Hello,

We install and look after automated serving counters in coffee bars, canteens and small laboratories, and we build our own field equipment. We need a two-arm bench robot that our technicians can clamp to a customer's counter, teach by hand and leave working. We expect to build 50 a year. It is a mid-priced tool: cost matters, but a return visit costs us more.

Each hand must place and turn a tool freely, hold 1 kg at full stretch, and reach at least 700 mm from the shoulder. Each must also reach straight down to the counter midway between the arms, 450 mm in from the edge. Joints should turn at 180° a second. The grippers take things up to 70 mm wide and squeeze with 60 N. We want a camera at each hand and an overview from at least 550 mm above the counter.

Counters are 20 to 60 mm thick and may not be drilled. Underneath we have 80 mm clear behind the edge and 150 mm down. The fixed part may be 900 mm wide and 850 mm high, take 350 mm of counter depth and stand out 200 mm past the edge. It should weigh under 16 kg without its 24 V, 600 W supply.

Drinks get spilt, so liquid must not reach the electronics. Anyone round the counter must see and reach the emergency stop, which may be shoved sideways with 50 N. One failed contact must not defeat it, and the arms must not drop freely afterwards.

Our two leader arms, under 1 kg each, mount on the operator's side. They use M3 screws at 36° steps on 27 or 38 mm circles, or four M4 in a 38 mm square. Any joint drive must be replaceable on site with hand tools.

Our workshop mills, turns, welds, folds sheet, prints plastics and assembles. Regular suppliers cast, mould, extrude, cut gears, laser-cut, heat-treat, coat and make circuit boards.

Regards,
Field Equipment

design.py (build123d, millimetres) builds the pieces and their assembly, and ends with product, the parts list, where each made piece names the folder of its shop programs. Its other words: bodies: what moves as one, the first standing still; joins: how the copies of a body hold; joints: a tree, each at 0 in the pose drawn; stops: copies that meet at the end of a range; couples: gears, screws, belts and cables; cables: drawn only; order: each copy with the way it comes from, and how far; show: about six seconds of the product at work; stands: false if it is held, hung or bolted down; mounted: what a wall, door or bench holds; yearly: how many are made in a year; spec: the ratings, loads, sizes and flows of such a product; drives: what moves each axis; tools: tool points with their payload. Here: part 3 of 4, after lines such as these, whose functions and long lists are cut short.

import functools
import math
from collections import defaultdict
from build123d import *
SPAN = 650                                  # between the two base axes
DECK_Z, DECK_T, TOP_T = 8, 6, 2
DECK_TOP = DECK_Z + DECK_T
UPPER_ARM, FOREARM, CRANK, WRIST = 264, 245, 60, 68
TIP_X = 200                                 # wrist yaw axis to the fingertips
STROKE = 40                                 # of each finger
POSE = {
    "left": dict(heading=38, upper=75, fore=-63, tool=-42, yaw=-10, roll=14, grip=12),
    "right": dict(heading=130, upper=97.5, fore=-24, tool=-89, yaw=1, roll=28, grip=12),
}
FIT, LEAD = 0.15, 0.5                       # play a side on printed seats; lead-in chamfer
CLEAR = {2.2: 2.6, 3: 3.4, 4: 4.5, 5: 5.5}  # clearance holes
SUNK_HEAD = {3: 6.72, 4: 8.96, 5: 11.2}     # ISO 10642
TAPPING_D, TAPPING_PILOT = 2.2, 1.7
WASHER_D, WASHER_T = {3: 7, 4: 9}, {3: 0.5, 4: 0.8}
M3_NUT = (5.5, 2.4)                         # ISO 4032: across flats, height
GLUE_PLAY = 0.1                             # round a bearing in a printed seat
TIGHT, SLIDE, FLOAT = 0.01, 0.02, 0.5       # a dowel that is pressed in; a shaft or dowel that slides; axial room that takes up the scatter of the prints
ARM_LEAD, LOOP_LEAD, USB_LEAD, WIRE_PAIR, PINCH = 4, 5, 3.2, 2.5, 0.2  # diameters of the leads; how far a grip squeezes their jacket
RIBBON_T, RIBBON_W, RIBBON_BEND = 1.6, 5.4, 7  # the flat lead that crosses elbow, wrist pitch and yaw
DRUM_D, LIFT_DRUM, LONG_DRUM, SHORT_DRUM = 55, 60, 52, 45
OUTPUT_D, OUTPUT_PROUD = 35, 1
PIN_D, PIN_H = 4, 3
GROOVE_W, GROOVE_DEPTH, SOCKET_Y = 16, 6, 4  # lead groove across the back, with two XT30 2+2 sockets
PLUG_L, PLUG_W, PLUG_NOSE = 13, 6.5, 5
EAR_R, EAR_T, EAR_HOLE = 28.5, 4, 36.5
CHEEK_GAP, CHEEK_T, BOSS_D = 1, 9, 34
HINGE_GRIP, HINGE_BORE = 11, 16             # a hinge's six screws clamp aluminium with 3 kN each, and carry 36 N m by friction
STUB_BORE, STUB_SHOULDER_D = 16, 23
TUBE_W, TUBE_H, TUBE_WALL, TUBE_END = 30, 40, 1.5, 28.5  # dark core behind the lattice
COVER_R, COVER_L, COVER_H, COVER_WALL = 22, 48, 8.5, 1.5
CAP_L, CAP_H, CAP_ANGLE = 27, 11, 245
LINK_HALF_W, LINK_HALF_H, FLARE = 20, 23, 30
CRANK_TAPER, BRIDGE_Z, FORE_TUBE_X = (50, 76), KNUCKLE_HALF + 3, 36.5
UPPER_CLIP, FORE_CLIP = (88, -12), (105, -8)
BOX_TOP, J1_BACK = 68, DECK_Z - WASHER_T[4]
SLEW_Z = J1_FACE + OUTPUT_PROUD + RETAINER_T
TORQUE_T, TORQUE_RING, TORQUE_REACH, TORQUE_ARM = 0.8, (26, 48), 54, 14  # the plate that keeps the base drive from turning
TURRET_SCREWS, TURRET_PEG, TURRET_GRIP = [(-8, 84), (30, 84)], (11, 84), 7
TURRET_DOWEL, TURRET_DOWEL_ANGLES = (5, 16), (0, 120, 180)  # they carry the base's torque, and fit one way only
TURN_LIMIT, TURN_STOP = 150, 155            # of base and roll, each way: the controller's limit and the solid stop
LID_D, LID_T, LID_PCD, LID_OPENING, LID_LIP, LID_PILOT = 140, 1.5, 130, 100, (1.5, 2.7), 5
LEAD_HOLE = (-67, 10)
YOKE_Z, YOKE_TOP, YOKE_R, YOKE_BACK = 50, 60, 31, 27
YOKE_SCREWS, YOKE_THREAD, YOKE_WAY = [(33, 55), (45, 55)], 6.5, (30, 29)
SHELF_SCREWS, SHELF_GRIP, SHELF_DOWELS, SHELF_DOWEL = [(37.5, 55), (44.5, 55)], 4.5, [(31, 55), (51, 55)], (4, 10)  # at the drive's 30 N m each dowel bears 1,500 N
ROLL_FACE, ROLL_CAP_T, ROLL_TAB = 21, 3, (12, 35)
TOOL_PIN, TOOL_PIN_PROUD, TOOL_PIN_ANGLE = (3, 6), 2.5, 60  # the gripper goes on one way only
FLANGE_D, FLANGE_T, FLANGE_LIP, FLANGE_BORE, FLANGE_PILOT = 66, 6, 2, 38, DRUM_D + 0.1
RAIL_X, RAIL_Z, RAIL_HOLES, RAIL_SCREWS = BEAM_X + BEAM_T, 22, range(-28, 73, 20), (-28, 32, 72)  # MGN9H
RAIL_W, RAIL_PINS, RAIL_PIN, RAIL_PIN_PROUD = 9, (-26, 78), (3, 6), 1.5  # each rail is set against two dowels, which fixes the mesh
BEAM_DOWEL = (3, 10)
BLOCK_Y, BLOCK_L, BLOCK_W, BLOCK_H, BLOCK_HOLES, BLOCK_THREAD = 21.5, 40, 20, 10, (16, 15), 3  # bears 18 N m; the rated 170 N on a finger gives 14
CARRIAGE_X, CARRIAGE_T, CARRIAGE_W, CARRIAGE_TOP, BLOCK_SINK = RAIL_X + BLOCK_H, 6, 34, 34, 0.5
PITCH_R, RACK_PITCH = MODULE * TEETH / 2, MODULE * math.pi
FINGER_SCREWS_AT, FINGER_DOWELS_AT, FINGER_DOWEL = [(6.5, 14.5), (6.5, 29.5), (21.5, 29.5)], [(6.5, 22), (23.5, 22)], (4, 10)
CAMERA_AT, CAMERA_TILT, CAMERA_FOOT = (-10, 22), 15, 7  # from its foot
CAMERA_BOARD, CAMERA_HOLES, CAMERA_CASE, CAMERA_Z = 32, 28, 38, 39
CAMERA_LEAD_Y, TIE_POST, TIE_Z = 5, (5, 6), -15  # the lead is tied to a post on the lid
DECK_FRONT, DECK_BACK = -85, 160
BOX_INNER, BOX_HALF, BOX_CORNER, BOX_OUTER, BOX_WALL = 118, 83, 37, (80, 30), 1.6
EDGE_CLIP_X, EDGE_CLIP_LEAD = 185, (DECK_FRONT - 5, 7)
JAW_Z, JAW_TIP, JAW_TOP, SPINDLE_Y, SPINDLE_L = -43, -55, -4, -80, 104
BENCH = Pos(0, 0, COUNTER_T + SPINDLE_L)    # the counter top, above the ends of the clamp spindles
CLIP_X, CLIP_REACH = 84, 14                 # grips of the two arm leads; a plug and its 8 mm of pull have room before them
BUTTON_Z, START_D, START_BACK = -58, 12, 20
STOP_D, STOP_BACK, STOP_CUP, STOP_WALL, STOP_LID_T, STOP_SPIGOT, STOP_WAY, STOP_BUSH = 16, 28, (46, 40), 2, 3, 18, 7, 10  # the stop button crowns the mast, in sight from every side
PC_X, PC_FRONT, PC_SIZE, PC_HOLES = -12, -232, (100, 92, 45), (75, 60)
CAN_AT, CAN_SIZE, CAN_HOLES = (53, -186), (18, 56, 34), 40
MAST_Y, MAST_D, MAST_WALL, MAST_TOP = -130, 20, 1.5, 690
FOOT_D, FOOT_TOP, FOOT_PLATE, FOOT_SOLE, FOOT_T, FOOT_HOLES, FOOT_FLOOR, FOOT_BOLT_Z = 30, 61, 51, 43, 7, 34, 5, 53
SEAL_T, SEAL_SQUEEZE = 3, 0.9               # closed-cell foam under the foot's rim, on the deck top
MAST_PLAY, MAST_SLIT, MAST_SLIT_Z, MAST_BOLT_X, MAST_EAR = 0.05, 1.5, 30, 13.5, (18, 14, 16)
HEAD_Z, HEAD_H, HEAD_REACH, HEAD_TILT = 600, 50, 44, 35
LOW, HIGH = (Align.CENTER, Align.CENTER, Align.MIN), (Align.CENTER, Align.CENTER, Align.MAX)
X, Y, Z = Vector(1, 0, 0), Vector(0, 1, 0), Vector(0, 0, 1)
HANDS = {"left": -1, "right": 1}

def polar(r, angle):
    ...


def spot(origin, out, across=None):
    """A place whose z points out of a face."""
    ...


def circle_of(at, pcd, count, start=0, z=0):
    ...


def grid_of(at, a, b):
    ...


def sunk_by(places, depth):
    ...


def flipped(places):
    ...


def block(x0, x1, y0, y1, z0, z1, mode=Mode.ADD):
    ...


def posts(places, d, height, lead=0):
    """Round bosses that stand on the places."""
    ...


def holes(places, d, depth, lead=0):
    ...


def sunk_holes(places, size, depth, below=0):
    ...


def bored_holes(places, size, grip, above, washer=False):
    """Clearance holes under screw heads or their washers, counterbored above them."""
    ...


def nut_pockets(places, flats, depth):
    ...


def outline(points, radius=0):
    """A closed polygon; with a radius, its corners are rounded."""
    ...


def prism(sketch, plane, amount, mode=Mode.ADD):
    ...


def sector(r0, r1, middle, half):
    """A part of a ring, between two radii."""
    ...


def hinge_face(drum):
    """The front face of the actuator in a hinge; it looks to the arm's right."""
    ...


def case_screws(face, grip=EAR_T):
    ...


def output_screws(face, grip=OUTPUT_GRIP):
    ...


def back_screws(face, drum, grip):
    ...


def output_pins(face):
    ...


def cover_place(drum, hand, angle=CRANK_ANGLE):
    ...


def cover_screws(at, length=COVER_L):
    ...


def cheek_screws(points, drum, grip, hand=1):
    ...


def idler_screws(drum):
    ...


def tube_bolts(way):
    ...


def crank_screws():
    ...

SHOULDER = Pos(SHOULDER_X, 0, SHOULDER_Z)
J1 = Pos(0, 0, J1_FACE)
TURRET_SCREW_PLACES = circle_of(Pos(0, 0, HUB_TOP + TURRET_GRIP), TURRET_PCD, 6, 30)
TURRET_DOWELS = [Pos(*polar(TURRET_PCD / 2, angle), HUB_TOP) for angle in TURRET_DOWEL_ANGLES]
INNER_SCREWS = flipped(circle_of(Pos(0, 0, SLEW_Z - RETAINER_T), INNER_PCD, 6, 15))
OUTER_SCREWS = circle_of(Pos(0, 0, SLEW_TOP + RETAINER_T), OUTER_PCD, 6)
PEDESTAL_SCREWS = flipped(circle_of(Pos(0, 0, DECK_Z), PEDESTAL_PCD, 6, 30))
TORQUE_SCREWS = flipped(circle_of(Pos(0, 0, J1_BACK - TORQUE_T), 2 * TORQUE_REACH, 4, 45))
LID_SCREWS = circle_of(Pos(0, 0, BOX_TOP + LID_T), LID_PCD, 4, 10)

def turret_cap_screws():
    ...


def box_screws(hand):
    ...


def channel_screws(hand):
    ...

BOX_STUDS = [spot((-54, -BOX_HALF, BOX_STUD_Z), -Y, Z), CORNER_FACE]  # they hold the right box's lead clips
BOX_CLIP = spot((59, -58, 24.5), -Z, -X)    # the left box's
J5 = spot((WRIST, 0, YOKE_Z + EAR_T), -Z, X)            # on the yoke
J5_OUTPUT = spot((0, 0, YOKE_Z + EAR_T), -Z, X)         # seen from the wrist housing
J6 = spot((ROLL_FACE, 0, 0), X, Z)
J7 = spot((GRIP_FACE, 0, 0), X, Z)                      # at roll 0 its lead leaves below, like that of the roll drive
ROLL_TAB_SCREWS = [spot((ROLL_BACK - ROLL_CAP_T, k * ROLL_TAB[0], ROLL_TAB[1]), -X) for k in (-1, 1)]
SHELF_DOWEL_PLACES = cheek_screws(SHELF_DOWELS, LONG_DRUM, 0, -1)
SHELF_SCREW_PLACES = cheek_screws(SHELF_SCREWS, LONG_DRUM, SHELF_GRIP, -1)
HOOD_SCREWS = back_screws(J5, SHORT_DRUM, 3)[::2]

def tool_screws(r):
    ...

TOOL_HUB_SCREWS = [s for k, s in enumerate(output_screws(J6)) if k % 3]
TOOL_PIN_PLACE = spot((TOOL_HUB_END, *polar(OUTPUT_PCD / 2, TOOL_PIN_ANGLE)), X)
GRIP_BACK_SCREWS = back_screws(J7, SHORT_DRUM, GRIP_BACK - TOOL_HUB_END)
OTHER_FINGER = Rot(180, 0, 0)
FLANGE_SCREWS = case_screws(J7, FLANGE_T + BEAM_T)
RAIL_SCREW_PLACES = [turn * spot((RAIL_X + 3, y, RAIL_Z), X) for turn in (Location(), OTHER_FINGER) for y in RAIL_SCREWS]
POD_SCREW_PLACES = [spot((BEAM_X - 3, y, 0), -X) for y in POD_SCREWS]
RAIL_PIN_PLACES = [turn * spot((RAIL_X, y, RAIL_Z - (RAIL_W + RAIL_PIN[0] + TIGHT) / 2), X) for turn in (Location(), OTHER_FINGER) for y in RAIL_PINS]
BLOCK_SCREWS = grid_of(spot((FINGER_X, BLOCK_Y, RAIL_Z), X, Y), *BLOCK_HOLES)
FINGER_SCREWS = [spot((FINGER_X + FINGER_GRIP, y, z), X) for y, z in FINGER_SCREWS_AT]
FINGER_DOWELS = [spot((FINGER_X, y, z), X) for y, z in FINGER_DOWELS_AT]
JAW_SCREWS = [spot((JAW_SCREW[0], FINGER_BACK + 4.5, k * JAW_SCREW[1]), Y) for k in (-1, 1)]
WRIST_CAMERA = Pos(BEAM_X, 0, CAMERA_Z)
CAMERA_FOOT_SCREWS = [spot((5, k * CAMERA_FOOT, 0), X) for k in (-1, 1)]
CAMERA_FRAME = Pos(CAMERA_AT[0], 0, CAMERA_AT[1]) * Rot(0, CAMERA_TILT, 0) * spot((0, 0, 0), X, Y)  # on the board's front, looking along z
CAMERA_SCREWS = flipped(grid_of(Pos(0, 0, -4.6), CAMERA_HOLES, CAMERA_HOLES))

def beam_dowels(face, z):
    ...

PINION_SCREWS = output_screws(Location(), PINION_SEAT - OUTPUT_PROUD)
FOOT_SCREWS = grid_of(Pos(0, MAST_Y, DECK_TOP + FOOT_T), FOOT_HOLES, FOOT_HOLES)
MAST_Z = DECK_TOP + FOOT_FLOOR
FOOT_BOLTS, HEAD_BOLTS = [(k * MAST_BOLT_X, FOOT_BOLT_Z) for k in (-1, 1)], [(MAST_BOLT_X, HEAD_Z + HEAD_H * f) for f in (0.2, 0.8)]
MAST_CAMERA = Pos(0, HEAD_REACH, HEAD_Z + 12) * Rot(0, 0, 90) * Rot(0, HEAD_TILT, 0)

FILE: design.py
def mast_bolts(bolts, way):
    return [spot((x, way * MAST_EAR[1] / 2, z), way * Y) for x, z in bolts]


def mast_clamp(z0, z1, slit_z, bolts):
    """The bore for the mast, and at each bolt an ear with a trap for its nut, and a slit that the bolt draws shut."""
    reach, thick, high = MAST_EAR
    for x, z in bolts:
        block(0, math.copysign(reach, x), -thick / 2, thick / 2, z - high / 2, z + high / 2)
    holes([Pos(0, 0, z1)], MAST_D + 2 * MAST_PLAY, z1 - z0, LEAD)
    bored_holes(mast_bolts(bolts, -1), 3, thick, FOOT_D / 2, washer=True)
    nut_pockets(sunk_by(mast_bolts(bolts, 1), -FOOT_D / 2), M3_NUT[0] + 2 * FIT, FOOT_D / 2 + M3_NUT[1])
    for x, _ in bolts:
        block(0, math.copysign(FOOT_D, x), -MAST_SLIT / 2, MAST_SLIT / 2, slit_z, z1, Mode.SUBTRACT)


@functools.cache
def make_mast():
    with BuildPart() as p:
        with BuildSketch(Plane.XY.offset(MAST_Z)):
            Circle(MAST_D / 2)
            Circle(MAST_D / 2 - MAST_WALL, mode=Mode.SUBTRACT)
        extrude(amount=MAST_TOP - MAST_Z)
    return p.part


@functools.cache
def make_mast_foot():
    with BuildPart() as p:
        with BuildSketch(Plane.XY.offset(DECK_TOP)):
            RectangleRounded(FOOT_SOLE, FOOT_SOLE, 3)
        extrude(amount=FOOT_T)
        with BuildSketch(Plane.XY.offset(DECK_TOP + FOOT_T)):                            # its rim holds the deck top down on a seal
            RectangleRounded(FOOT_PLATE, FOOT_PLATE, 7)
        extrude(amount=TOP_T + SEAL_T - SEAL_SQUEEZE - FOOT_T)
        chamfer(p.faces().sort_by(Axis.Z)[-1].edges(), 1.5)
        posts([Pos(0, 0, DECK_TOP)], FOOT_D, FOOT_TOP - DECK_TOP, 1.5)
        with Locations((0, 0, DECK_TOP + FOOT_T)):
            Cone(FOOT_D / 2 + 4.5, FOOT_D / 2 - 1, 18, align=LOW)
        mast_clamp(MAST_Z - 1.5, FOOT_TOP, MAST_SLIT_Z, FOOT_BOLTS)
        bore = MAST_D / 2 - MAST_WALL
        with Locations((0, 0, MAST_Z - 1.5)):                                            # the mast's end sits on this cone, without play
            Cone(bore + 0.75, bore - 1.5, 4.5, align=LOW)
        holes([Pos(0, -MAST_Y, 0) * s for s in FOOT_SCREWS], CLEAR[4], FOOT_T)
        posts(flipped([Pos(0, 0, DECK_TOP)]), STOP_BUSH, DECK_T - 2 * FIT, LEAD)         # it lines the deck's hole for the stop button's leads
        holes(flipped([Pos(0, 0, DECK_Z)]), STOP_WAY, FOOT_TOP - DECK_Z)
    return p.part


def mast_seal_outline():
    with BuildSketch() as s:
        RectangleRounded(FOOT_PLATE, FOOT_PLATE, 7)
        RectangleRounded(FOOT_SOLE + 1, FOOT_SOLE + 1, 3.5, mode=Mode.SUBTRACT)
    return s.sketch


@functools.cache
def make_mast_seal():
    with BuildPart() as p:
        prism(mast_seal_outline(), Plane.XY.offset(DECK_TOP + TOP_T), SEAL_T)
    return p.part


STOP_PLACE = Pos(0, 0, MAST_TOP + STOP_CUP[1] + STOP_LID_T)
STOP_SCREWS = circle_of(STOP_PLACE, STOP_CUP[0] - 8, 3, 90)


@functools.cache
def make_stop_housing():
    """Bonded into the top of the mast, which takes the blow lengthwise and carries the two leads down"""
    r, spigot, way, top = STOP_CUP[0] / 2, MAST_D / 2 - MAST_WALL - GLUE_PLAY, STOP_WAY / 2 + 2, MAST_TOP + STOP_CUP[1]
    flare, end = MAST_TOP + r - MAST_D / 2, MAST_TOP - STOP_SPIGOT
    profile = [(way, end), (spigot - LEAD, end), (spigot, end + LEAD), (spigot, MAST_TOP), (MAST_D / 2, MAST_TOP), (r, flare), (r, top),
               (r - STOP_WALL, top), (r - STOP_WALL, flare + 1), (MAST_D / 2 - 1, MAST_TOP + STOP_WALL), (way, MAST_TOP + STOP_WALL)]
    with BuildPart() as p:
        revolve(Plane.XZ * outline(profile), Axis.Z)
        posts(sunk_by(STOP_SCREWS, STOP_LID_T + 10), 6.4, 10)
        holes(sunk_by(STOP_SCREWS, STOP_LID_T), TAPPING_PILOT, 8)
    return p.part


@functools.cache
def make_stop_lid():
    with BuildPart() as p:
        posts(sunk_by([STOP_PLACE], STOP_LID_T), STOP_CUP[0], STOP_LID_T, 1)
        holes([STOP_PLACE], STOP_D + 0.4, STOP_LID_T)
        holes(STOP_SCREWS, CLEAR[TAPPING_D], STOP_LID_T)
    return p.part


@functools.cache
def make_mast_head():
    """A sleeve with an arm for the overview camera."""
    with BuildPart() as p:
        posts([Pos(0, 0, HEAD_Z)], FOOT_D, HEAD_H, 1.5)
        with BuildSketch(Plane(MAST_CAMERA * spot((0, 0, 0), X, Y))):
            with Locations((0, -3)):
                RectangleRounded(2 * CAMERA_FOOT + 12, 18, 3)
        extrude(amount=5)
        toe = (MAST_CAMERA * Pos(2, 0, -8)).position
        prism(outline([(8, HEAD_Z), (toe.Y - 3, toe.Z - 4), (toe.Y + 1, toe.Z + 1), (toe.Y - 12, toe.Z + 7), (8, HEAD_Z + 24)]), Plane.YZ.offset(-9), 18)
        mast_clamp(HEAD_Z - 10, HEAD_Z + HEAD_H, HEAD_Z, HEAD_BOLTS)
        sunk_holes([MAST_CAMERA * s for s in CAMERA_FOOT_SCREWS], 3, 5)
    return p.part


# ================================================================ bought parts
def actuator_case(drum):
    with BuildPart() as p:
        Cylinder(DRUM_D / 2, drum, align=HIGH)
        chamfer(p.edges().filter_by(GeomType.CIRCLE), 0.6)
        for z in (-9, 9 - drum):                                                         # seams of the end caps
            revolve(Plane.XZ * outline([(DRUM_D / 2 - 0.3, z), (DRUM_D / 2 + 0.3, z - 0.6), (DRUM_D / 2 + 0.3, z + 0.6)]), Axis.Z, mode=Mode.SUBTRACT)
        heads = [spot((*polar(DRUM_D / 2, a), z), (*polar(1, a), 0)) for a in range(30, 390, 60) for z in (-4.5, 4.5 - drum)]
        holes(heads, 4.4, 1)                                                             # the sunk screws of the end caps
        posts(sunk_by(heads, 1), 3.8, 0.8, 0.2)
        holes([Location()], OUTPUT_D + 0.1, 8.05)
        holes(case_screws(Location(), 0), 3, 7)
        holes(back_screws(Location(), drum, 0), 3, 7)
        block(-30, 30, -GROOVE_W / 2, GROOVE_W / 2, -drum, GROOVE_DEPTH - drum, Mode.SUBTRACT)
        for place in plug_places(Location(), drum):
            prism(plug_nose(), Plane(place), -PLUG_NOSE - 0.5, Mode.SUBTRACT)
    return p.part


def plug_places(face, drum):
    return flipped([face * Pos(0, k * SOCKET_Y, GROOVE_DEPTH - drum) for k in (-1, 1)])


def plug_nose():
    return outline([(-5.5, -2.5), (4, -2.5), (5.5, -1), (5.5, 1), (4, 2.5), (-5.5, 2.5)])


@functools.cache
def make_plug():
    with BuildPart() as p:
        Box(PLUG_L, PLUG_W, GROOVE_DEPTH - 0.4, align=LOW)
        prism(plug_nose(), Plane.XY, -PLUG_NOSE)
    return p.part

@functools.cache
def make_actuator_output():
    with BuildPart() as p:
        posts([Pos(0, 0, -8)], OUTPUT_D, 8 + OUTPUT_PROUD, 0.3)
        holes(output_screws(Location(), 0), 3, 7)
        posts(output_pins(Location()), PIN_D, PIN_H, 0.3)
    return p.part


def ring(outside, inside, height):
    """A washer, a bush or one ring of a bearing; balls and seals are left out"""
    with BuildPart() as p:
        Cylinder(outside / 2, height, align=LOW)
        Cylinder(inside / 2, height, align=LOW, mode=Mode.SUBTRACT)
    return p.part


def make_screw(standard, d, length):
    with BuildPart() as p:
        if standard == "TAPPING":
            profile = [(0, -length), (0.2, -length), (d / 2, 0.8 * d - length), (d / 2, 0), (2.1, 0), (2.1, 1.05), (1.4, 1.8), (0, 1.8)]
            top, key = 1.8, 1.5
        else:
            shank = [(0, -length), (0.39 * d, -length), (d / 2, 0.11 * d - length)]
            cap, button = {3: 5.5, 4: 7, 5: 8.5}[d] / 2, 0.95 * d
            head, top, key = {
                "ISO4762": ([(d / 2, 0), (cap, 0), (cap, 0.9 * d), (cap - 0.1 * d, d)], d, {3: 2.5, 4: 3, 5: 4}[d]),
                "ISO7380": ([(d / 2, 0), (button, 0), (button, 0.08 * d), (0.75 * d, 0.35 * d), (0.42 * d, 0.55 * d)], 0.55 * d, {3: 2, 4: 2.5, 5: 3}[d]),
                "ISO10642": ([(d / 2, d / 2 - SUNK_HEAD[d] / 2), (SUNK_HEAD[d] / 2, 0)], 0, {3: 2, 4: 2.5, 5: 3}[d]),
            }[standard]
            profile = shank + head + [(0, top)]
        revolve(Plane.XZ * outline(profile), Axis.Z)
        nut_pockets([Pos(0, 0, top)], key, 0.4 * d)
    return p.part


def make_nut(d, flats, height):
    with BuildPart() as p:
        with BuildSketch():
            RegularPolygon(flats / 2, 6, major_radius=False)
            Circle(d / 2, mode=Mode.SUBTRACT)
        extrude(amount=height)
    return p.part


def make_dowel(d, length):
    with BuildPart() as p:
        Cylinder((d + TIGHT) / 2, length, align=LOW)
        chamfer(p.edges().filter_by(GeomType.CIRCLE), 0.1 * d)
    return p.part


def make_insert(d, length):
    with BuildPart() as p:
        Cylinder((d + 1) / 2, length, align=HIGH)
        Cylinder(d / 2, length, align=HIGH, mode=Mode.SUBTRACT)
    return p.part


def make_foot(d, height):
    with BuildPart() as p:
        Cone(d / 2 - 0.2 * height, d / 2, height, align=HIGH)
    return p.part


def make_rail():
    with BuildPart() as p:
        block(RAIL_X, RAIL_X + 6.5, RAIL_HOLES[0] - 10, RAIL_HOLES[-1] + 10, RAIL_Z - RAIL_W / 2, RAIL_Z + RAIL_W / 2)
        for k in (-1, 1):
            block(RAIL_X + 4, RAIL_X + 5.2, -50, 90, RAIL_Z + k * 3.9, RAIL_Z + k * 4.5, Mode.SUBTRACT)
        bored_holes([spot((RAIL_X + 3, y, RAIL_Z), X) for y in RAIL_HOLES], 3, 3, 4)
    return p.part


def make_rail_block():
    y0, y1 = BLOCK_Y - BLOCK_L / 2, BLOCK_Y + BLOCK_L / 2
    with BuildPart() as p:
        block(RAIL_X + 2, CARRIAGE_X, y0, y1, RAIL_Z - BLOCK_W / 2, RAIL_Z + BLOCK_W / 2)
        block(RAIL_X, RAIL_X + 6.55, y0, y1, RAIL_Z - 4.55, RAIL_Z + 4.55, Mode.SUBTRACT)
        for k in (-1, 1):
            block(RAIL_X + 4.05, RAIL_X + 5.15, y0, y1, RAIL_Z + k * 3.95, RAIL_Z + k * 4.6)
        holes(sunk_by(BLOCK_SCREWS, CARRIAGE_T), 3, BLOCK_THREAD)
    return p.part


def make_camera():
    with BuildPart() as p:
        with BuildSketch():
            RectangleRounded(CAMERA_BOARD, CAMERA_BOARD, 2)
            with GridLocations(CAMERA_HOLES, CAMERA_HOLES, 2, 2):
                Circle(1.25, mode=Mode.SUBTRACT)
        extrude(amount=-1.6)
        Box(16, 16, 4, align=LOW)
        posts([Location()], 14, 17)
        posts([Pos(0, 0, 17)], 14.6, 6, 1)
        holes([Pos(0, 0, 23)], 9, 1)
        block(-5, 5, 2.5, 7.5, -7, -1.6)
    return p.part


PC_PORTS = [spot((x, -PC_SIZE[1] / 2, 24), -Y, X) for x in (-27, -9)] + [spot((PC_SIZE[0] / 2, y, 39), X, Y) for y in (-20, 0)]
PC_LAMP = spot((25, -PC_SIZE[1] / 2, 25), -Y)


def make_computer():
    with BuildPart() as p:
        Box(*PC_SIZE, align=LOW)
        fillet(p.edges().filter_by(Axis.Z), 6)
        chamfer(p.faces().sort_by(Axis.Z)[-1].edges(), 1.5)
        for port in PC_PORTS + [spot((9, -PC_SIZE[1] / 2, 24), -Y, X)]:
            with Locations(port):
                Box(12, 4.5, 9, align=HIGH, mode=Mode.SUBTRACT)
        holes([PC_LAMP], 6, 2)
        holes(flipped(grid_of(Location(), *PC_HOLES)), 3, 7)
    return p.part


def make_computer_lamp():
    with BuildPart() as p:
        posts([Pos(0, 0, -2)], 6, 3, 0.5)
    return p.part


def make_usb_plug():
    with BuildPart() as p:
        Box(15, 8, 20, align=LOW)
        fillet(p.edges().filter_by(Axis.Z), 2.5)
        Box(12, 4.5, 8.5, align=HIGH)
    return p.part


def make_can_adapter():
    with BuildPart() as p:
        Box(*CAN_SIZE, align=LOW)
        fillet(p.edges().filter_by(Axis.Z), 2)
        holes(flipped([Pos(0, k * CAN_HOLES / 2, 0) for k in (-1, 1)]), 3, 7)
    return p.part


def make_spindle():
    with BuildPart() as p:
        revolve(Plane.XZ * outline([(0, 0), (15, 0), (15, -3), (6, -8), (4, -8), (4, 1 - SPINDLE_L), (3, -SPINDLE_L), (0, -SPINDLE_L)]), Axis.Z)
        nut_pockets(flipped([Pos(0, 0, -SPINDLE_L)]), 4, 5)
    return p.part


def make_stop_button():
    r = STOP_D / 2
    with BuildPart() as p:
        revolve(Plane.XZ * outline([(0, -STOP_BACK), (r - 0.5, -STOP_BACK), (r - 0.5, -12), (r, -12), (r, 0), (11, 0), (11, 4), (6, 4), (6, 9), (15, 9), (15, 14), (11, 18), (0, 19)]), Axis.Z)
    return p.part


def make_start_button():
    r = START_D / 2
    with BuildPart() as p:
        revolve(Plane.XZ * outline([(0, -START_BACK), (r - 0.5, -START_BACK), (r - 0.5, -12), (r, -12), (r, 0), (7.5, 0), (7, 2.5), (5, 2.5), (5, 2), (0, 2)]), Axis.Z)
    return p.part


def make_lead_clip():
    with BuildPart() as p:
        Box(16, 14, 1.5, align=LOW)
        block(-6, 6, -4.5, 4.5, 1.5, 7.5)
        holes([spot((8, 0, 4), X)], USB_LEAD - PINCH, 16)
        block(-8, 8, -1, 1, 4, 8, Mode.SUBTRACT)
    return p.part


def make_lead_grip():
    with BuildPart() as p:
        posts([Location()], STUB_BORE, 6, LEAD)
        with Locations((0, 0, BOX_WALL + 0.1)):                                          # the barb that holds it in the wall
            Cone(STUB_BORE / 2 + 0.4, STUB_BORE / 2 - LEAD, 3, align=LOW)
        Cylinder(STUB_BORE / 2 + 2, 2, align=HIGH)
        holes([Pos(0, 0, 6)], LOOP_LEAD - PINCH, 8, 1)
        prism(sector(STUB_BORE / 2 - 2.5, STUB_BORE / 2 - 1, 0, 170), Plane.XY.offset(-1), 7, Mode.SUBTRACT)
    return p.part


def make_edge_clip():
    y, z = EDGE_CLIP_LEAD
    with BuildPart() as p:
        prism(outline([(y - 4.5, z - 4.5), (DECK_FRONT + 8, z - 4.5), (DECK_FRONT + 8, DECK_TOP + TOP_T + 2), (y - 4.5, DECK_TOP + TOP_T + 2)], 1.5), Plane.YZ.offset(-10), 20)
        block(-10, 10, DECK_FRONT, DECK_FRONT + 8, DECK_Z, DECK_TOP + TOP_T, Mode.SUBTRACT)
        block(-10, 10, DECK_FRONT, DECK_FRONT + 8, 0, DECK_Z - 2, Mode.SUBTRACT)
        holes([spot((10, y, z), X)], LOOP_LEAD, 20)
        block(-10, 10, y - 1.5, y + 1.5, 0, z, Mode.SUBTRACT)
    return p.part


def make_cable_tie():
    top = CAMERA_LEAD_Y + USB_LEAD / 2
    bottom, half = top - USB_LEAD - TIE_POST[1], TIE_POST[0] / 2
    with BuildPart() as p:
        block(-half - 1, half + 1, bottom - 1, top + 1, TIE_Z - 1.25, TIE_Z + 1.25)
        fillet(p.edges().filter_by(Axis.Z), 1)
        block(-2.25, 2.25, bottom - 4, bottom - 1, TIE_Z - 2, TIE_Z + 2)
        block(-half, half, bottom, top, TIE_Z - 2, TIE_Z + 2, Mode.SUBTRACT)
    return p.part


def make_p_clip():
    with BuildPart() as p:
        block(-CLIP_REACH, 6, -5, 5, 0, 2)
        posts([spot((-CLIP_REACH, -5, 4.5), Y)], 9, 10)
        holes([spot((-CLIP_REACH, 5, 4.5), Y)], 5.2, 10)
        holes([Pos(0, 0, 2)], CLEAR[4], 2)
    return p.part


def make_ribbon_grommet():
    length = 10
    with BuildPart() as p:
        Cylinder((STUB_BORE + 0.3) / 2, length, align=LOW)
        with Locations((0, -SOCKET_Y)):
            Box(RIBBON_W, RIBBON_T - PINCH, length, align=LOW, mode=Mode.SUBTRACT)
    return p.part


# ================================================================ bill of materials
GREY, DARK, LIGHT, ORANGE, YELLOW = "#74746f plastic", "#2b2b2c plastic", "#b4b5b0 plastic", "#e8641e plastic", "#e8c020 plastic"
BLACK_ANODISED, GREY_ANODISED = "black anodised", "grey anodised"


def made(folder, finish, material="PA12"):
    return {"folder": folder, "material": material, "finish": finish}


def tapped(places, d, depth, pitch=0.5):
    return [{"male": False, "d": d, "pitch": pitch, "from": tuple(p.position), "to": tuple((p * Pos(0, 0, -depth)).position)} for p in places]


def actuator(name, drum, grams):
    case = {"bought": name, "finish": BLACK_ANODISED, "material": "aluminium 6061-T6", "grams": grams - 40, "threads": tapped(case_screws(Location(), 0) + back_screws(Location(), drum, 0), 3, 7)}
    return case, {"bought": name, "finish": "steel", "material": "steel C45", "grams": 40, "threads": tapped(output_screws(Location(), 0), 3, 7)}


# Base, shoulder, elbow and wrist pitch have one motor, which gives 123 W behind two stages of 36:1: 9 N m at 130 rpm.
# The elbow has it behind 64:1, 15 N m at 73 rpm. The shoulder's longer drum holds a third, heavier stage: 9 x 4 x 0.93 = 33 N m at 32 rpm. The axes need 30 rpm.
# Stretched out with 1 kg, the arm asks 24 N m of the shoulder, 13 of the elbow and 4.5 of the wrist pitch. The shoulder's driver limits its peak to 36.
RATINGS = {"Lift": (33, 36), "Elbow": (15, 30), "Large": (9, 30), "Small": (3, 7)}
LIFT = actuator("brushless planetary joint actuator 144:1, three stages, 55 x 60, 24 V, 33 N m rated at 32 rpm, 40 N m peak, with CAN driver and two encoders", LIFT_DRUM, 460)
ELBOW = actuator("brushless planetary joint actuator 64:1, two stages, 55 x 52, 24 V, 15 N m rated at 73 rpm, 30 N m peak, with CAN driver and two encoders", LONG_DRUM, 390)
LARGE = actuator("brushless planetary joint actuator 36:1, two stages, 55 x 52, 24 V, 9 N m rated at 130 rpm, 30 N m peak, with CAN driver and two encoders", LONG_DRUM, 380)
SMALL = actuator("brushless planetary joint actuator 10:1, 55 x 45, 24 V, 3 N m rated, 7 N m peak, with CAN driver and two encoders", SHORT_DRUM, 300)
ALUMINIUM, HARD_ALUMINIUM = "aluminium 6061-T6", "aluminium 7075-T6"
GUIDE, COMPUTER, STOP = "MGN9H miniature linear guide, rail 120", "mini computer 12 to 24 V 25 W", "emergency stop button 16 mm, latching, 2 NC, 24 V 3 A"
SLEWING, START = "sealed crossed roller bearing CRBS 508, 50 x 66 x 8", "push button 12 mm, momentary, 1 NO, 24 V 2 A"
PIECES = {
    "Deck": made("deck", "aluminium", ALUMINIUM),
    "Deck top": made("deck_top", "#0c0c0e plastic", "acrylic"),
    "Clamp hook": made("clamp_hook", "aluminium", HARD_ALUMINIUM),
    "Clamp jaw": made("clamp_jaw", "aluminium", HARD_ALUMINIUM),
    "Clamp pad": made("clamp_pad", "black rubber", "rubber NBR"),
    "Leader bracket": made("leader_bracket", LIGHT),
    "Cage frame": made("cage_frame", "#9a9b96 plastic"),
    "Cage tray": made("cage_tray", GREY),
    "Button panel": made("button_panel", DARK),
    "Cage post": made("cage_post", BLACK_ANODISED, "aluminium 6063-T6"),
    "Power board": made("power_board", "black", "FR4"),
    "Mast": made("mast", BLACK_ANODISED, "aluminium 6063-T6"),
    "Mast foot": made("mast_foot", DARK),
    "Mast seal": made("mast_seal", "black rubber", "foam"),
    "Stop housing": made("stop_housing", YELLOW),
    "Stop lid": made("stop_lid", YELLOW),
    "Mast head": made("mast_head", DARK),
    "Camera case": made("camera_case", DARK),
    "Camera lid": made("camera_lid", DARK),
    "Left base box": made("left_base_box", DARK),
    "Right base box": made("right_base_box", DARK),
    "Base lid": made("base_lid", DARK),
    "Pedestal": made("pedestal", BLACK_ANODISED, ALUMINIUM),
    "Outer retainer": made("outer_retainer", "aluminium", ALUMINIUM),
    "Inner retainer": made("inner_retainer", "aluminium", ALUMINIUM),
    "Torque plate": made("torque_plate", "stainless steel", "stainless spring steel 301"),
    "Slewing hub": made("slewing_hub", "aluminium", ALUMINIUM),
    "Turret": made("turret", GREY),
    "Turret cap": made("turret_cap", GREY),
    "Shoulder cheek": made("shoulder_cheek", GREY),
    "Shoulder cap": made("shoulder_cap", DARK),
    "Drive hub": made("drive_hub", "aluminium", ALUMINIUM),
    "Shoulder knuckle": made("shoulder_knuckle", DARK),
    "Elbow knuckle": made("knuckle", GREY),
    "Wrist knuckle": made("knuckle", GREY),
    "Idler plate": made("idler_plate", GREY_ANODISED, ALUMINIUM),
    "Upper tube": made("upper_tube", BLACK_ANODISED, "aluminium 6063-T6"),
    "Upper arm": made("upper_arm", GREY),
    "Forearm": made("forearm", GREY),
    "Forearm tube": made("forearm_tube", BLACK_ANODISED, "aluminium 6063-T6"),
    "Elbow cheek": made("elbow_cheek", GREY),
    "Joint cover": made("joint_cover", DARK),
    "Wrist yoke": made("wrist_yoke", GREY_ANODISED, ALUMINIUM),
    "Wrist shelf": made("wrist_shelf", GREY_ANODISED, ALUMINIUM),
    "Window liner": made("window_liner", DARK),
    "Wrist cheek": made("wrist_cheek", GREY),
    "Wrist hood": made("wrist_hood", DARK),
    "Wrist housing": made("wrist_housing", DARK),
    "Wrist cap": made("wrist_cap", DARK),
    "Tool hub": made("tool_hub", "aluminium", ALUMINIUM),
    "Tool socket": made("tool_socket", DARK),
    "Gripper flange": made("gripper_flange", "aluminium", ALUMINIUM),
    "Gripper beam": made("gripper_beam", BLACK_ANODISED, ALUMINIUM),
    "Rail pod": made("rail_pod", DARK),
    "Pinion": made("pinion", "blackened steel", "alloy steel 42CrMo4"),
    "Carriage": made("carriage", BLACK_ANODISED, HARD_ALUMINIUM),
    "Finger": made("finger", ORANGE),
    "Jaw": made("jaw", DARK),
    "Finger pad": made("finger_pad", "black rubber", "rubber NBR"),
    "Lift actuator": LIFT[0], "Lift output": LIFT[1], "Elbow actuator": ELBOW[0], "Elbow output": ELBOW[1],
    "Large actuator": LARGE[0], "Large output": LARGE[1], "Small actuator": SMALL[0], "Small output": SMALL[1],
    "Drive plug": {"bought": "XT30 2+2 keyed plug, 15 A, overmoulded on its lead", "finish": "black plastic", "material": "PA6", "grams": 2},
    "Idler inner ring": {"bought": "BEARING 6804"}, "Idler outer ring": {"bought": "BEARING 6804"},
    "Slewing inner ring": {"bought": SLEWING, "finish": "steel", "material": "bearing steel 100Cr6", "grams": 36},
    "Slewing outer ring": {"bought": SLEWING, "finish": "steel", "material": "bearing steel 100Cr6", "grams": 48},
    "Rail": {"bought": GUIDE, "finish": "steel", "material": "stainless steel 420", "grams": 46},
    "Rail block": {"bought": GUIDE, "finish": "blackened steel", "material": "stainless steel 420", "grams": 26, "threads": tapped(sunk_by(BLOCK_SCREWS, CARRIAGE_T), 3, BLOCK_THREAD)},
    "Camera": {"bought": "USB camera board 32 x 32 with M12 lens, 5 V 1 W", "finish": "black plastic", "material": "FR4", "grams": 14},
    "Computer": {"bought": COMPUTER, "finish": "black plastic", "material": "ABS", "grams": 330, "threads": tapped(flipped(grid_of(Location(), *PC_HOLES)), 3, 7)},
    "Computer lamp": {"bought": COMPUTER, "finish": "#3c8cff plastic", "material": "PC"},
    "USB plug": {"bought": "USB-A plug, moulded on its lead", "finish": "black plastic", "material": "PVC", "grams": 5},
    "CAN adapter": {"bought": "two-channel USB-CAN adapter, 5 V 1 W", "finish": "black plastic", "material": "ABS", "grams": 35,
                    "threads": tapped(flipped([Pos(0, k * CAN_HOLES / 2, 0) for k in (-1, 1)]), 3, 7)},
    "Clamp spindle": {"bought": "swivel-pad thrust screw M8 x 100, pad 30", "finish": "zinc steel", "material": "bolt steel 23MnB4", "grams": 55,
                      "threads": [{"male": True, "d": 8, "pitch": 1.25, "from": (0, 0, -8), "to": (0, 0, -SPINDLE_L)}]},
    "Stop button": {"bought": STOP, "finish": "red plastic", "material": "PA6", "grams": 23, "threads": [{"male": True, "d": 16, "pitch": 1, "from": (0, 0, 0), "to": (0, 0, -12)}]},
    "Stop button nut": {"bought": "panel nut M16 x 1", "finish": "black plastic", "material": "PA6", "grams": 1, "threads": [{"male": False, "d": 16, "pitch": 1, "from": (0, 0, 0), "to": (0, 0, 4)}]},
    "Start button": {"bought": START, "finish": "green plastic", "material": "PA6", "grams": 5, "threads": [{"male": True, "d": START_D, "pitch": 0.75, "from": (0, 0, 0), "to": (0, 0, -12)}]},
    "Start button nut": {"bought": "panel nut M12 x 0.75", "finish": "black plastic", "material": "PA6", "grams": 1, "threads": [{"male": False, "d": START_D, "pitch": 0.75, "from": (0, 0, 0), "to": (0, 0, 3)}]},
    "Lead grip": {"bought": "split snap-in strain-relief bush 16 for a 5 mm lead", "finish": "black plastic", "material": "PA6", "grams": 2},
    "Edge clip": {"bought": "push-on edge clip for an 8 mm panel and a 5 mm lead", "finish": "black plastic", "material": "PA6", "grams": 3},
    "Cable tie": {"bought": "cable tie 2.5 x 100", "finish": "black plastic", "material": "PA6"},
    "Lead bush": {"bought": "split rubber sleeve grommet 16 x 13 x 12", "finish": "black rubber", "material": "rubber NBR", "grams": 1},
    "Lead clip": {"bought": "self-adhesive cable clip for 3 mm", "finish": "black plastic", "material": "PA6", "grams": 1},
    "P clip": {"bought": "nylon P-clip 5 mm", "finish": "black plastic", "material": "PA6", "grams": 1},
    "Ribbon grommet": {"bought": "split rubber grommet 16 x 10 for a flat lead 5.4 x 1.6", "finish": "black rubber", "material": "rubber NBR", "grams": 2},
    "Deck foot": {"bought": "FOOT 20x8"},
    "Washer M3": {"bought": "ISO7089 M3"}, "Washer M4": {"bought": "ISO7089 M4"},
    "Nut M3": {"bought": "ISO4032 M3"}, "Nut M4": {"bought": "ISO4032 M4"},
    "Insert M3x6": {"bought": "INSERT M3x6"}, "Insert M4x8": {"bought": "INSERT M4x8"},
    "Tapping screw": {"bought": "TAPPING 2.2x9.5"},
}
for kind, standard, sizes in (("Cap screw", "ISO4762", "M3x6 M3x8 M3x10 M3x12 M3x16 M3x50 M4x12 M4x16 M4x20 M5x16 M5x20"), ("Sunk screw", "ISO10642", "M3x8 M3x10 M3x16 M4x12 M4x20 M5x12 M5x30"),
                              ("Button screw", "ISO7380", "M3x8 M3x12 M4x8 M4x12"), ("Dowel", "ISO2338", "3x6 3x10 4x10 5x16")):
    PIECES.update({f"{kind} {size}": {"bought": f"{standard} {size}", "finish": "steel" if kind == "Dowel" else "zinc steel"} for size in sizes.split()})

# ================================================================ where each copy sits, and the order of assembly
# Every screw in a metal thread, nut or insert is set with medium threadlocker.
# Retaining compound holds the idler bearings in their bored nylon seats; epoxy bonds sleeves and knuckles to their tubes, and beds the drive hubs in their cheeks.
# The base joint is only screwed: with the turret off and the hub's six screws out, its drive comes out under the deck on its torque plate.
# A link's lead lies in its tube before the knuckles go on, and is threaded through them; it is plugged in when the hinge is closed.
PLACES, BODIES, JOINS, ORDER = defaultdict(list), {"frame": []}, [], []
JOINTS, DRIVES, COUPLES, STOPS, TOOLS, CABLES = [], [], [], [], [], []


def point(frame, *xyz):
    return [round(v, 3) for v in (frame * Pos(*xyz)).position]


def way(frame, direction):
    return [round(v, 5) for v in (frame * Pos(direction)).position - frame.position]


def copy_of(piece, body, place):
    PLACES[piece].append(place)
    name = f"{piece}-{len(PLACES[piece])}"
    BODIES.setdefault(body, []).append(name)
    return name


def bring(steps, names, frame=None, direction=None, travel=60, then=None):
    if direction is None:
        steps.append({"put": names})
    elif then is None:
        steps.append({"put": names, "from": way(frame, direction), "travel": travel})
    else:
        steps.append({"put": names, "path": [way(frame, direction * travel), way(frame, then)]})


def put(steps, piece, body, place, direction=None, travel=60, join=None):
    """One copy, brought from a direction of its own frame."""
    name = copy_of(piece, body, place)
    bring(steps, [name], place, direction, travel)
    if join:
        JOINS.append([name, *join])
    return name


def fasten(steps, piece, body, frame, places, travel=25, join=None):
    """Screws, nuts or inserts, each brought along its own axis."""
    by_way = defaultdict(list)
    for place in places:
        name = copy_of(piece, body, frame * place)
        by_way[tuple(way(frame * place, Z))].append(name)
        if join:
            JOINS.append([name, *join])
    steps.extend({"put": names, "from": list(axis), "travel": travel} for axis, names in by_way.items())
    return [name for names in by_way.values() for name in names]


def close(steps, name, group, frame, direction, travel=60, then=None):
    """Brings a group that was built aside; seen from its place, it may go a second way."""
    steps.append({"group": name, "steps": group})
    bring(steps, ["@" + name], frame, direction, travel, then)


def dowel(steps, size, body, frame, faces, proud, join):
    """Dowels that stand so far out of a face."""
    fasten(steps, f"Dowel {size[0]}x{size[1]}", body, frame, sunk_by(faces, size[1] - proud), size[1], join)


def screw_on_washers(steps, screw, size, body, frame, places, travel=25):
    fasten(steps, f"Washer M{size}", body, frame, places, travel)
    fasten(steps, screw, body, frame, sunk_by(places, -WASHER_T[size]), travel)


def fit_actuator(steps, kind, fixed, moving, face, output, travel=70, then=None):
    pair = [copy_of(f"{kind} actuator", fixed, face), copy_of(f"{kind} output", moving, output)]
    bring(steps, pair, face, -Z, travel, then)
    return pair


def plug_in(steps, case, body, face, drum, count=2):
    fasten(steps, "Drive plug", body, Location(), plug_places(face, drum)[:count], 12, (case, "press"))


def fit_knuckle(steps, name, piece, kind, tube, fixed, moving, frame, output_frame, head, drum=LONG_DRUM):
    """A knuckle takes its actuator, and is then bonded and bolted to the tube; the nuts lie in traps."""
    group, face = [], hinge_face(drum)
    holder = put(group, piece, fixed, frame, join=(tube, "glue"))
    fasten(group, "Insert M3x6", fixed, frame, sunk_by(idler_screws(drum), EAR_T), 10, (holder, "press"))
    pair = fit_actuator(group, kind, fixed, moving, frame * face, output_frame * face)
    fasten(group, "Sunk screw M3x10", fixed, frame, case_screws(face))
    close(steps, name, group, frame, -X, 60)
    fasten(steps, "Nut M3", fixed, frame, tube_bolts(-head), 10)
    screw_on_washers(steps, "Cap screw M3x50", 3, fixed, frame, tube_bolts(head), 55)
    return pair


def close_hinge(steps, cheek, body, frame, hinge, case, case_body, case_frame, screw, screws, drum=LONG_DRUM, bush="Ribbon grommet"):
    """Screws the link to the output, plugs the leads in and closes the idler side, which opens again with a hex key."""
    face, back = hinge_face(drum), case_frame * spot((0, drum / 2, 0), Y, X)
    fasten(steps, "Cap screw M3x16", body, hinge, output_screws(face, HINGE_GRIP))
    plug_in(steps, case, case_body, case_frame * face, drum)
    plate = put(steps, "Idler plate", case_body, back, Z)
    fasten(steps, "Sunk screw M3x10", case_body, case_frame, back_screws(face, drum, EAR_T))
    fasten(steps, "Sunk screw M3x8", case_body, case_frame, idler_screws(drum))
    put(steps, bush, case_body, back, Z, 20, (plate, "press"))
    group, seat = [], back * Pos(0, 0, EAR_T + CHEEK_GAP)
    holder = put(group, cheek, body, frame)
    rings = [copy_of("Idler inner ring", case_body, seat), copy_of("Idler outer ring", body, seat)]
    bring(group, rings, seat, -Z, 20)
    JOINS.append([rings[1], holder, "glue"])
    close(steps, f"{body} cheek", group, frame, Y, 30)
    fasten(steps, screw, body, frame, screws)


def fit_cover(steps, piece, body, place, length=COVER_L):
    put(steps, piece, body, place, Z, 20)
    fasten(steps, "Tapping screw", body, Location(), cover_screws(place, length))


def grip_leads(steps, holder, frame, places):
    fasten(steps, "Insert M4x8", "frame", frame, places, 12, (holder, "press"))
    fasten(steps, "P clip", "frame", frame, places, 12)
    fasten(steps, "Button screw M4x8", "frame", frame, sunk_by(places, -2))


def camera_group(body, frame):
    steps = []
    case = put(steps, "Camera case", body, frame)
    fasten(steps, "Insert M3x6", body, frame, sunk_by(CAMERA_FOOT_SCREWS, 5), 10, (case, "press"))
    put(steps, "Camera", body, frame * CAMERA_FRAME, -Z, 40)
    lid = put(steps, "Camera lid", body, frame * CAMERA_FRAME, -Z, 20)
    fasten(steps, "Tapping screw", body, frame * CAMERA_FRAME, CAMERA_SCREWS)
    put(steps, "Cable tie", body, frame * CAMERA_FRAME, join=(lid, "tie"))
    steps[-1]["in_place"] = "tied"
    return steps


def axis(name, on, moves, frame, direction, limits, now, pair, speed=180):
    JOINTS.append({"name": name, "type": "hinge", "on": on, "moves": moves, "at": point(frame, 0, 0, 0), "axis": way(frame, direction), "range": [round(v - now, 2) for v in limits]})
    rated, peak = RATINGS[pair[0].split()[0]]
    DRIVES.append({"joint": name, "by": pair, "rated": rated, "peak": peak, "speed": speed, "brake": False})


def arm_frames(side):
    pose = POSE[side]
    base = BENCH * Pos(HANDS[side] * SPAN / 2, 0, 0)
    turret = base * Rot(0, 0, pose["heading"])
    upper = turret * SHOULDER * Rot(0, -pose["upper"], 0)
    fore = upper * Pos(UPPER_ARM, 0, 0) * Rot(0, pose["upper"] - pose["fore"], 0)
    yoke = fore * Pos(FOREARM, 0, CRANK) * Rot(0, pose["fore"] - pose["tool"], 0)
    wrist = yoke * Pos(WRIST, 0, 0) * Rot(0, 0, pose["yaw"])
    return base, turret, upper, fore, yoke, wrist, wrist * Rot(pose["roll"], 0, 0)


def build_gripper(side, frame):
    steps, body, opening = [], f"{side} gripper", POSE[side]["grip"]
    turn = math.degrees(opening / PITCH_R)
    shaft = frame * Rot(90 - turn, 0, 0) * J7
    pair = fit_actuator(steps, "Small", body, f"{side} pinion", frame * J7, shaft)
    plug_in(steps, pair[0], body, frame * J7, SHORT_DRUM, 1)
    put(steps, "Tool socket", body, frame, -X, 20)
    fasten(steps, "Sunk screw M3x8", body, frame, GRIP_BACK_SCREWS)
    pinion = put(steps, "Pinion", f"{side} pinion", shaft, Z, 20)
    fasten(steps, "Sunk screw M3x8", f"{side} pinion", shaft, PINION_SCREWS)
    flange = put(steps, "Gripper flange", body, frame * J7, Z, 30)
    dowel(steps, BEAM_DOWEL, body, frame, beam_dowels(J7, FLANGE_T), BEAM_DOWEL[1] - FLANGE_T, (flange, "press"))
    beam = put(steps, "Gripper beam", body, frame, X, 30)
    fasten(steps, "Sunk screw M3x16", body, frame, FLANGE_SCREWS)
    dowel(steps, RAIL_PIN, body, frame, RAIL_PIN_PLACES, RAIL_PIN_PROUD, (beam, "press"))
    close(steps, f"{side} camera", camera_group(body, frame * WRIST_CAMERA), frame, Z)
    fasten(steps, "Sunk screw M3x10", body, frame * WRIST_CAMERA, CAMERA_FOOT_SCREWS)
    slides = {f"{side} finger {letter}": frame * flip for letter, flip in (("A", Location()), ("B", OTHER_FINGER))}
    aside = {}
    for finger, at in slides.items():
        guide = [copy_of("Rail", body, at), copy_of("Rail block", finger, at * Pos(0, opening, 0))]
        bring(steps, guide, frame, X, 20)
        aside[guide[1]] = way(at, -30 * Y)
    fasten(steps, "Cap screw M3x8", body, frame, RAIL_SCREW_PLACES)
    steps[-1]["aside"] = aside                              # the blocks are slid off the middle holes
    pads, racks = [], {}
    for finger, at in slides.items():                       # both racks go on equally far open, which times them
        at, rack = at * Pos(0, opening, 0), []
        racks[finger] = put(rack, "Carriage", finger, at)
        dowel(rack, FINGER_DOWEL, finger, at, FINGER_DOWELS, FINGER_DOWEL[1] - CARRIAGE_T, (racks[finger], "press"))
        close(steps, f"{finger} rack", rack, at, X, 20)
        fasten(steps, "Sunk screw M3x8", finger, at, sunk_by(BLOCK_SCREWS, BLOCK_SINK))
    for finger, at in slides.items():
        pod = put(steps, "Rail pod", body, at, Y, 60)
        fasten(steps, "Cap screw M3x8", body, at, POD_SCREW_PLACES)
        at, tip = at * Pos(0, opening, 0), []
        put(steps, "Finger", finger, at, X, 30)
        screw_on_washers(steps, "Button screw M3x12", 3, finger, at, FINGER_SCREWS)
        jaw = put(tip, "Jaw", finger, at)
        fasten(tip, "Insert M3x6", finger, at, sunk_by(JAW_SCREWS, 4.5), 10, (jaw, "press"))
        pads.append(put(tip, "Finger pad", finger, at, -Y, 10, (jaw, "glue")))
        close(steps, f"{finger} tip", tip, at, X, 70)
        fasten(steps, "Cap screw M3x10", finger, at, JAW_SCREWS)
        JOINTS.append({"name": finger, "type": "slide", "on": body, "moves": finger, "at": point(at, RAIL_X + 5, BLOCK_Y, RAIL_Z), "axis": way(at, Y), "range": [-opening, STROKE - opening]})
        COUPLES.append({"follows": finger, "drive": f"{side} grip", "ratio": round(math.radians(PITCH_R), 5), "between": [racks[finger], pinion]})
        STOPS.append({"joint": finger, "at": STROKE - opening, "between": [racks[finger], pod]})
    axis(f"{side} grip", body, f"{side} pinion", frame * J7, -Z, (0, math.degrees(STROKE / PITCH_R)), turn, pair, 460)  # 140 mm/s between the jaws
    TOOLS.append({"on": pads[0], "at": point(frame, TIP_X - 20, 0, 0), "payload_kg": 1})  # between both pads
    return steps

def build_arm(side):
    hand, pose = HANDS[side], POSE[side]
    base, turret, upper, fore, yoke, wrist, tool = arm_frames(side)
    b1, b2, b3, b4, b5, b6 = (f"{side} {link}" for link in ("turret", "upper arm", "forearm", "yoke", "wrist", "gripper"))

    put(ORDER, "Pedestal", "frame", base, Z, 20)            # pedestal, and the box over it
    fasten(ORDER, "Sunk screw M4x12", "frame", base, PEDESTAL_SCREWS)
    steps = []
    box = put(steps, f"{side.title()} base box", "frame", base)
    fasten(steps, "Insert M3x6", "frame", base, sunk_by(LID_SCREWS, LID_T), 10, (box, "press"))
    fasten(steps, "Insert M4x8", "frame", base, sunk_by(box_screws(hand), DECK_T), 12, (box, "press"))
    if hand > 0:
        for stud in BOX_STUDS:
            fasten(steps, "Button screw M4x12", "frame", base, [stud])
            put(steps, "P clip", "frame", base * stud * Pos(0, 0, -BOX_WALL) * Rot(180, 0, 0), Z, 12)
            fasten(steps, "Nut M4", "frame", base, flipped(sunk_by([stud], BOX_WALL + 2)), 10)
    else:
        grip_leads(steps, box, base, [BOX_CLIP])
    put(steps, "Lead grip", "frame", base * Pos(*LEAD_HOLE, BOX_TOP - BOX_WALL), -Z, 20, (box, "snap"))
    close(ORDER, f"{side} box", steps, base, Z, 70)
    fasten(ORDER, "Button screw M4x12", "frame", base, box_screws(hand))
    fasten(ORDER, "Cap screw M4x20", "frame", base, channel_screws(hand), 65)
    put(ORDER, "Base lid", "frame", base, Z, 20)
    fasten(ORDER, "Button screw M3x8", "frame", base, LID_SCREWS)

    steps, seat = [], base * Pos(0, 0, SLEW_Z)              # slewing ring, clamped on its hub and then in the pedestal
    hub = put(steps, "Slewing hub", b1, turret)
    dowel(steps, TURRET_DOWEL, b1, turret, TURRET_DOWELS, TURRET_DOWEL[1] / 2, (hub, "press"))
    bring(steps, [copy_of("Slewing inner ring", b1, seat), copy_of("Slewing outer ring", "frame", seat)], base, -Z, 20)
    put(steps, "Inner retainer", b1, turret, -Z, 10)
    fasten(steps, "Sunk screw M3x8", b1, turret, INNER_SCREWS)
    close(ORDER, f"{side} slewing ring", steps, base, Z, 20)
    put(ORDER, "Outer retainer", "frame", base, Z, 25)
    fasten(ORDER, "Button screw M3x12", "frame", base, OUTER_SCREWS)

    steps = []                                              # base drive, from below; its torque plate is tightened last, where the drive has centred it
    slew = fit_actuator(steps, "Large", "frame", b1, base * J1, turret * J1)
    plug_in(steps, slew[0], "frame", base * J1, LONG_DRUM)
    put(steps, "Torque plate", "frame", base, -Z, 10)
    fasten(steps, "Cap screw M3x6", "frame", base, back_screws(J1, LONG_DRUM, TORQUE_T))
    fasten(steps, "Washer M4", "frame", base, flipped(sunk_by(TORQUE_SCREWS, TORQUE_T)), 10)
    close(ORDER, f"{side} base drive", steps, base, -Z, 70)
    fasten(ORDER, "Cap screw M3x12", b1, turret, output_screws(J1), 35)
    fasten(ORDER, "Button screw M4x8", "frame", base, TORQUE_SCREWS)

    steps = []                                              # turret
    name = put(steps, "Turret", b1, turret)
    fasten(steps, "Insert M4x8", b1, turret, cheek_screws(TURRET_SCREWS, LIFT_DRUM, 0), 12, (name, "press"))
    put(steps, "Drive hub", b1, turret * SHOULDER * hinge_face(LIFT_DRUM), Z, 20, (name, "glue"))
    close(ORDER, f"{side} turret", steps, turret, Z, 20)
    screw_on_washers(ORDER, "Cap screw M4x16", 4, b1, turret, TURRET_SCREW_PLACES, 30)

    steps = []                                              # upper arm, with the shoulder and elbow drives
    top = upper * Pos(UPPER_ARM, 0, 0) * Rot(0, 180, 0)
    tube = put(steps, "Upper tube", b2, upper * Pos(TUBE_END, 0, 0))
    sleeve = put(steps, "Upper arm", b2, upper, X, 200, (tube, "glue"))
    put(steps, "Lead clip", b2, upper * Pos(*UPPER_CLIP, LINK_HALF_H), Z, 10, (sleeve, "glue"))
    shoulder = fit_knuckle(steps, f"{side} shoulder drive", "Shoulder knuckle", "Lift", tube, b2, b1, upper, turret * SHOULDER, 1, LIFT_DRUM)
    elbow = fit_knuckle(steps, f"{side} elbow drive", "Elbow knuckle", "Elbow", tube, b2, b3, top, fore, -1)
    close(ORDER, f"{side} upper arm", steps, upper, Y, 90)
    close_hinge(ORDER, "Shoulder cheek", b1, turret, turret * SHOULDER, shoulder[0], b2, upper, "Cap screw M4x12", cheek_screws(TURRET_SCREWS, LIFT_DRUM, 4.5), LIFT_DRUM, "Lead bush")
    fit_cover(ORDER, "Shoulder cap", b1, turret * SHOULDER * cover_place(LIFT_DRUM, 1, CAP_ANGLE), CAP_L)
    put(ORDER, "Turret cap", b1, turret, -Y, 20)
    fasten(ORDER, "Tapping screw", b1, turret, turret_cap_screws())

    steps = []                                              # forearm, with the wrist pitch drive
    tip = fore * Pos(FOREARM, 0, CRANK) * Rot(0, 180, 0)
    name = put(steps, "Forearm", b3, fore)
    fasten(steps, "Insert M4x8", b3, fore, sunk_by(crank_screws(), 4.5), 12, (name, "press"))
    put(steps, "Drive hub", b3, fore * hinge_face(LONG_DRUM), Z, 20, (name, "glue"))
    tube = put(steps, "Forearm tube", b3, fore * Pos(FORE_TUBE_X, 0, CRANK), X, 170, (name, "glue"))
    put(steps, "Lead clip", b3, fore * Pos(*FORE_CLIP, CRANK + LINK_HALF_H), Z, 10, (name, "glue"))
    pitch = fit_knuckle(steps, f"{side} pitch drive", "Wrist knuckle", "Large", tube, b3, b4, tip, yoke, -1)
    close(ORDER, f"{side} forearm", steps, fore, -Y, 90)
    close_hinge(ORDER, "Elbow cheek", b3, fore, fore, elbow[0], b2, top, "Cap screw M4x12", crank_screws())
    for k in (-1, 1):
        fit_cover(ORDER, "Joint cover", b3, fore * cover_place(LONG_DRUM, k))

    steps = []                                              # wrist, with the yaw and roll drives
    name = put(steps, "Wrist shelf", b4, yoke)
    dowel(steps, SHELF_DOWEL, b4, yoke, SHELF_DOWEL_PLACES, SHELF_DOWEL[1] / 2, (name, "press"))
    put(steps, "Window liner", b4, yoke, Z, 15, (name, "glue"))
    put(steps, "Wrist yoke", b4, yoke, -Y, 20)
    fasten(steps, "Cap screw M3x10", b4, yoke, SHELF_SCREW_PLACES)
    yaw = fit_actuator(steps, "Small", b4, b5, yoke * J5, wrist * J5_OUTPUT)
    fasten(steps, "Sunk screw M3x10", b4, yoke, case_screws(J5))
    name = put(steps, "Wrist housing", b5, wrist, -Z, 30)
    fasten(steps, "Insert M3x6", b5, wrist, sunk_by(ROLL_TAB_SCREWS, ROLL_CAP_T), 10, (name, "press"))
    fasten(steps, "Cap screw M3x12", b5, wrist, output_screws(J5_OUTPUT), 40)
    roll = fit_actuator(steps, "Small", b5, b6, wrist * J6, tool * J6, travel=5, then=-70 * X)
    fasten(steps, "Sunk screw M3x10", b5, wrist, case_screws(J6))
    hub = put(steps, "Tool hub", b6, tool, X, 20)
    fasten(steps, "Cap screw M3x12", b6, tool, TOOL_HUB_SCREWS)
    dowel(steps, TOOL_PIN, b6, tool, [TOOL_PIN_PLACE], TOOL_PIN_PROUD, (hub, "press"))
    close(steps, f"{side} gripper", build_gripper(side, tool), tool, X, 30)
    fasten(steps, "Cap screw M3x12", b6, tool, tool_screws(24), 20)
    plug_in(steps, roll[0], b5, wrist * J6, SHORT_DRUM)     # the gripper's lead comes off here, under the wrist cap
    bring(steps, [copy_of("Wrist cap", b5, wrist)], wrist, -X, GROOVE_DEPTH, -80 * Z)
    fasten(steps, "Sunk screw M3x8", b5, wrist, back_screws(J6, SHORT_DRUM, ROLL_CAP_T) + ROLL_TAB_SCREWS)
    plug_in(steps, yaw[0], b4, yoke * J5, SHORT_DRUM)
    put(steps, "Wrist hood", b4, yoke, Z, 50)
    fasten(steps, "Cap screw M3x8", b4, yoke, HOOD_SCREWS)
    close(ORDER, f"{side} wrist", steps, yoke, -Y, 12, 70 * X + 70 * Z if hand < 0 else -80 * Y)
    close_hinge(ORDER, "Wrist cheek", b4, yoke, yoke, pitch[0], b3, tip, "Cap screw M3x10", cheek_screws(YOKE_SCREWS, LONG_DRUM, SHELF_GRIP))
    for k in (-1, 1):
        fit_cover(ORDER, "Joint cover", b4, yoke * cover_place(LONG_DRUM, k))

    axis(f"{side} base", "frame", b1, base * J1, Z, (-TURN_LIMIT, TURN_LIMIT), pose["heading"] - 90, slew)
    axis(f"{side} shoulder", b1, b2, upper, -Y, (0, 180), pose["upper"], shoulder)
    axis(f"{side} elbow", b2, b3, fore, -Y, (0, 170), 180 + pose["fore"] - pose["upper"], elbow)
    axis(f"{side} wrist pitch", b3, b4, yoke, -Y, (-90, 90), pose["tool"] - pose["fore"], pitch)
    axis(f"{side} wrist yaw", b4, b5, wrist * Pos(0, 0, YOKE_Z + EAR_T), Z, (-90, 90), pose["yaw"], yaw)
    axis(f"{side} wrist roll", b5, b6, wrist * J6, Z, (-TURN_LIMIT, TURN_LIMIT), pose["roll"], roll)
